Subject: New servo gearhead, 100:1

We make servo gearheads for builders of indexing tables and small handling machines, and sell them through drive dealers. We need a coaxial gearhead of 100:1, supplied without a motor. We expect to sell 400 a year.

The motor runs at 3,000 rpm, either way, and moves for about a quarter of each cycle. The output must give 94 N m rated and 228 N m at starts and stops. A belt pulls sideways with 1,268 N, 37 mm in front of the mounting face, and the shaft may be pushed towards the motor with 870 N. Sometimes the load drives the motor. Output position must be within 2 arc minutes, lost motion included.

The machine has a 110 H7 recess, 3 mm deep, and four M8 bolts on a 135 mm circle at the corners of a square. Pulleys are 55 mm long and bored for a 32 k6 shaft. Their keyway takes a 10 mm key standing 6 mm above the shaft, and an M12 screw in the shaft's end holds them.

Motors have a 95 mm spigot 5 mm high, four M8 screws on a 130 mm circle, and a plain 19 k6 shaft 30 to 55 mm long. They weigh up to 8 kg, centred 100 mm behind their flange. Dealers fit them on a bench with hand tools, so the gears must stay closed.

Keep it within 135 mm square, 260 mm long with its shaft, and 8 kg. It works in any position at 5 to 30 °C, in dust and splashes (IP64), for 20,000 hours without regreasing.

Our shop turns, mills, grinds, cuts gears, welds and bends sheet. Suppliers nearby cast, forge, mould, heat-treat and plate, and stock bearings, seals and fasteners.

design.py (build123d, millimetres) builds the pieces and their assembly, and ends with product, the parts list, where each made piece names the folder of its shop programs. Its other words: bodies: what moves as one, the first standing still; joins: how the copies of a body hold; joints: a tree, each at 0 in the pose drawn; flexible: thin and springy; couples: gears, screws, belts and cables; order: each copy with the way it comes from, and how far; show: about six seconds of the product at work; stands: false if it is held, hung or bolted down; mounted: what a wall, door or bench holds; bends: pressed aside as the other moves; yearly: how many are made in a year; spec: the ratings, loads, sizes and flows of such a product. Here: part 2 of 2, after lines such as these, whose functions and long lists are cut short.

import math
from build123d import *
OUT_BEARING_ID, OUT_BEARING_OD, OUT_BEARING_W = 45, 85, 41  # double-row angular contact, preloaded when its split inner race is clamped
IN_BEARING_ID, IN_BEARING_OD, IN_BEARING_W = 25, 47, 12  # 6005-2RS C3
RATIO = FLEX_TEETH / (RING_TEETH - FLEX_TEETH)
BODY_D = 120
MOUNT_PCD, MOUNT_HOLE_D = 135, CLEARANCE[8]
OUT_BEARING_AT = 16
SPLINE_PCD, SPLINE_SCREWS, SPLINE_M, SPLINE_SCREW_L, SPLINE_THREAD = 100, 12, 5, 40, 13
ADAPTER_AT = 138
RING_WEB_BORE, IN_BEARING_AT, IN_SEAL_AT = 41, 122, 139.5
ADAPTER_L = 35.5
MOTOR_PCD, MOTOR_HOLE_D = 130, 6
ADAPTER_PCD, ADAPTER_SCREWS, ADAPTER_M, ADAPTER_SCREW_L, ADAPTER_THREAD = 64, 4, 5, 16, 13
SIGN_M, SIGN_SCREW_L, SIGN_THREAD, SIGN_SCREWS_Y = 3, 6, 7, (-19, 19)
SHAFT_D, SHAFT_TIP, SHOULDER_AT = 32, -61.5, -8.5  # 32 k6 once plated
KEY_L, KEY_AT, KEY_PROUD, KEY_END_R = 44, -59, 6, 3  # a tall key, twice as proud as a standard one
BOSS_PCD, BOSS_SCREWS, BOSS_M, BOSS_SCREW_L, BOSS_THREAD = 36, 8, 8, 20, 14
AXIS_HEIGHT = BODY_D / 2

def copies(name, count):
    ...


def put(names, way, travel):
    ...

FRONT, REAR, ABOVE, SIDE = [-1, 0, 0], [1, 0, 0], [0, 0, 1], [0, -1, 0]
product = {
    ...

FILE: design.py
    "joints": [
        {"name": "input", "type": "hinge", "on": "housing", "moves": "input", "at": [IN_BEARING_AT + IN_BEARING_W / 2, 0, AXIS_HEIGHT], "axis": REAR},
        {"name": "output", "type": "hinge", "on": "housing", "moves": "output", "at": [OUT_BEARING_AT + OUT_BEARING_W / 2, 0, AXIS_HEIGHT], "axis": REAR},
    ],
    # The oval presses on the cup, but the teeth that mesh are the cup's and the fixed circular spline's
    "couples": [{"follows": "output", "drive": "input", "ratio": -1 / RATIO, "between": ["Flexspline-1", "Wave bearing outer race-1"]}],
    "bends": [["Flexspline-1", "Wave bearing outer race-1"]],
    "order": [
        {"put": ["Housing-1"]},
        {"group": "output side", "steps": [
            {"put": ["Output shaft-1"]},
            put(["Output bearing outer race-1", "Output bearing inner race-1"], FRONT, 125),  # pressed on by its inner race
            put("Bearing locknut-1", FRONT, 85),  # tightened in the open, by a hook on a torque wrench
        ]},
        put("@output side", REAR, 170),  # it slides into the housing warmed to 130 C
        put("Housing circlip-1", REAR, 55),
        put("Lip seal-1", FRONT, 70),  # once the housing is cool; its hollow is packed with the gear's grease
        put("Boss dowel-1", REAR, 45),
        put("Flexspline-1", REAR, 35),
        put("Clamp plate-1", REAR, 45),
        put(copies("Boss screw", BOSS_SCREWS), REAR, 60),
        put("Spline dowel-1", REAR, 30),
        put("Spline seal-1", REAR, 30),
        put("Circular spline-1", REAR, 30),
        {"group": "oval", "steps": [
            {"put": ["Cam-1"]},
            put(["Wave bearing inner race-1", "Wave bearing outer race-1"], REAR, 20),
        ]},
        {"group": "wave generator", "steps": [
            {"put": ["Input hub-1"]},
            put("Oldham ring-1", REAR, 80),
            put("@oval", REAR, 75),
            put("Cam retainer-1", REAR, 55),
        ]},
        {"group": "collar", "steps": [{"put": ["Clamp collar-1"]}, put("Collar screw-1", ABOVE, 40)]},
        {"group": "input side", "steps": [
            {"put": ["Rear ring-1"]},
            put(["Input bearing outer race-1", "Input bearing inner race-1"], REAR, 30),
            put("Input shim-1", REAR, 20),
            put("Rear circlip-1", REAR, 20),
            put("Spline seal-2", FRONT, 25),
            put("@wave generator", FRONT, 70),  # a sleeve through the neck backs the inner race
            put("Hub circlip-1", REAR, 35),
            put("Input seal-1", REAR, 30),  # over a thin sleeve that covers the slit; its hollow is packed with the gear's grease, as the bearing lets none through
            put("@collar", REAR, 20),
            put("Collar pin-1", SIDE, 20),
        ]},
        put("@input side", REAR, 40),  # the gear set is greased first, and the hub is turned as the oval enters the cup
        put(copies("Spline screw", SPLINE_SCREWS), REAR, 80),  # snug at first; an even input torque at 100 rpm shows two opposite mesh zones
        put("Neck seal-1", REAR, 30),
        put("Motor adapter-1", REAR, 35),
        put(copies("Adapter screw", ADAPTER_SCREWS), REAR, 45),
        put("Access plug-1", ABOVE, 15),
        put("Grease plug-1", SIDE, 15),
        put("Warning sign-1", SIDE, 15),
        put(copies("Sign screw", len(SIGN_SCREWS_Y)), SIDE, 15),
        put("Output key-1", ABOVE, 15),
    ],
    "show": [
        {"move": {"input": 90 * RATIO}, "seconds": 1.5},
        {"move": {"input": 0}, "seconds": 1.5},
        {"move": {"input": 360 * RATIO}, "seconds": 3, "steady": True},
    ],
    "stands": False,
    "mounted": ["Housing-1"],
    "spec": {
        "size": [ADAPTER_AT + ADAPTER_L - SHAFT_TIP, BODY_D, BODY_D],
        "grams": 6500,
        "ip": 64,
        "mates": [["Housing-1", f"PCD {MOUNT_PCD}"], ["Motor adapter-1", f"PCD {MOTOR_PCD}"]],
        "loads": [
            {"on": "Output shaft-1", "newtons": 1268, "way": [0, 0, -1], "at": [KEY_AT + KEY_L / 2, 0, AXIS_HEIGHT]},
            {"on": "Output shaft-1", "newtons": 870, "way": REAR, "at": [SHAFT_TIP, 0, AXIS_HEIGHT]},
            {"joint": "output", "newton_metres": 228},
        ],
        # The motor is the customer's: 1.4 N m at the input gives the rated torque
        "work": [{"drive": "input", "by": "motor", "out": "output", "travel": 360 / RATIO, "newtons": 94000, "rated": 1400}],
    },
}
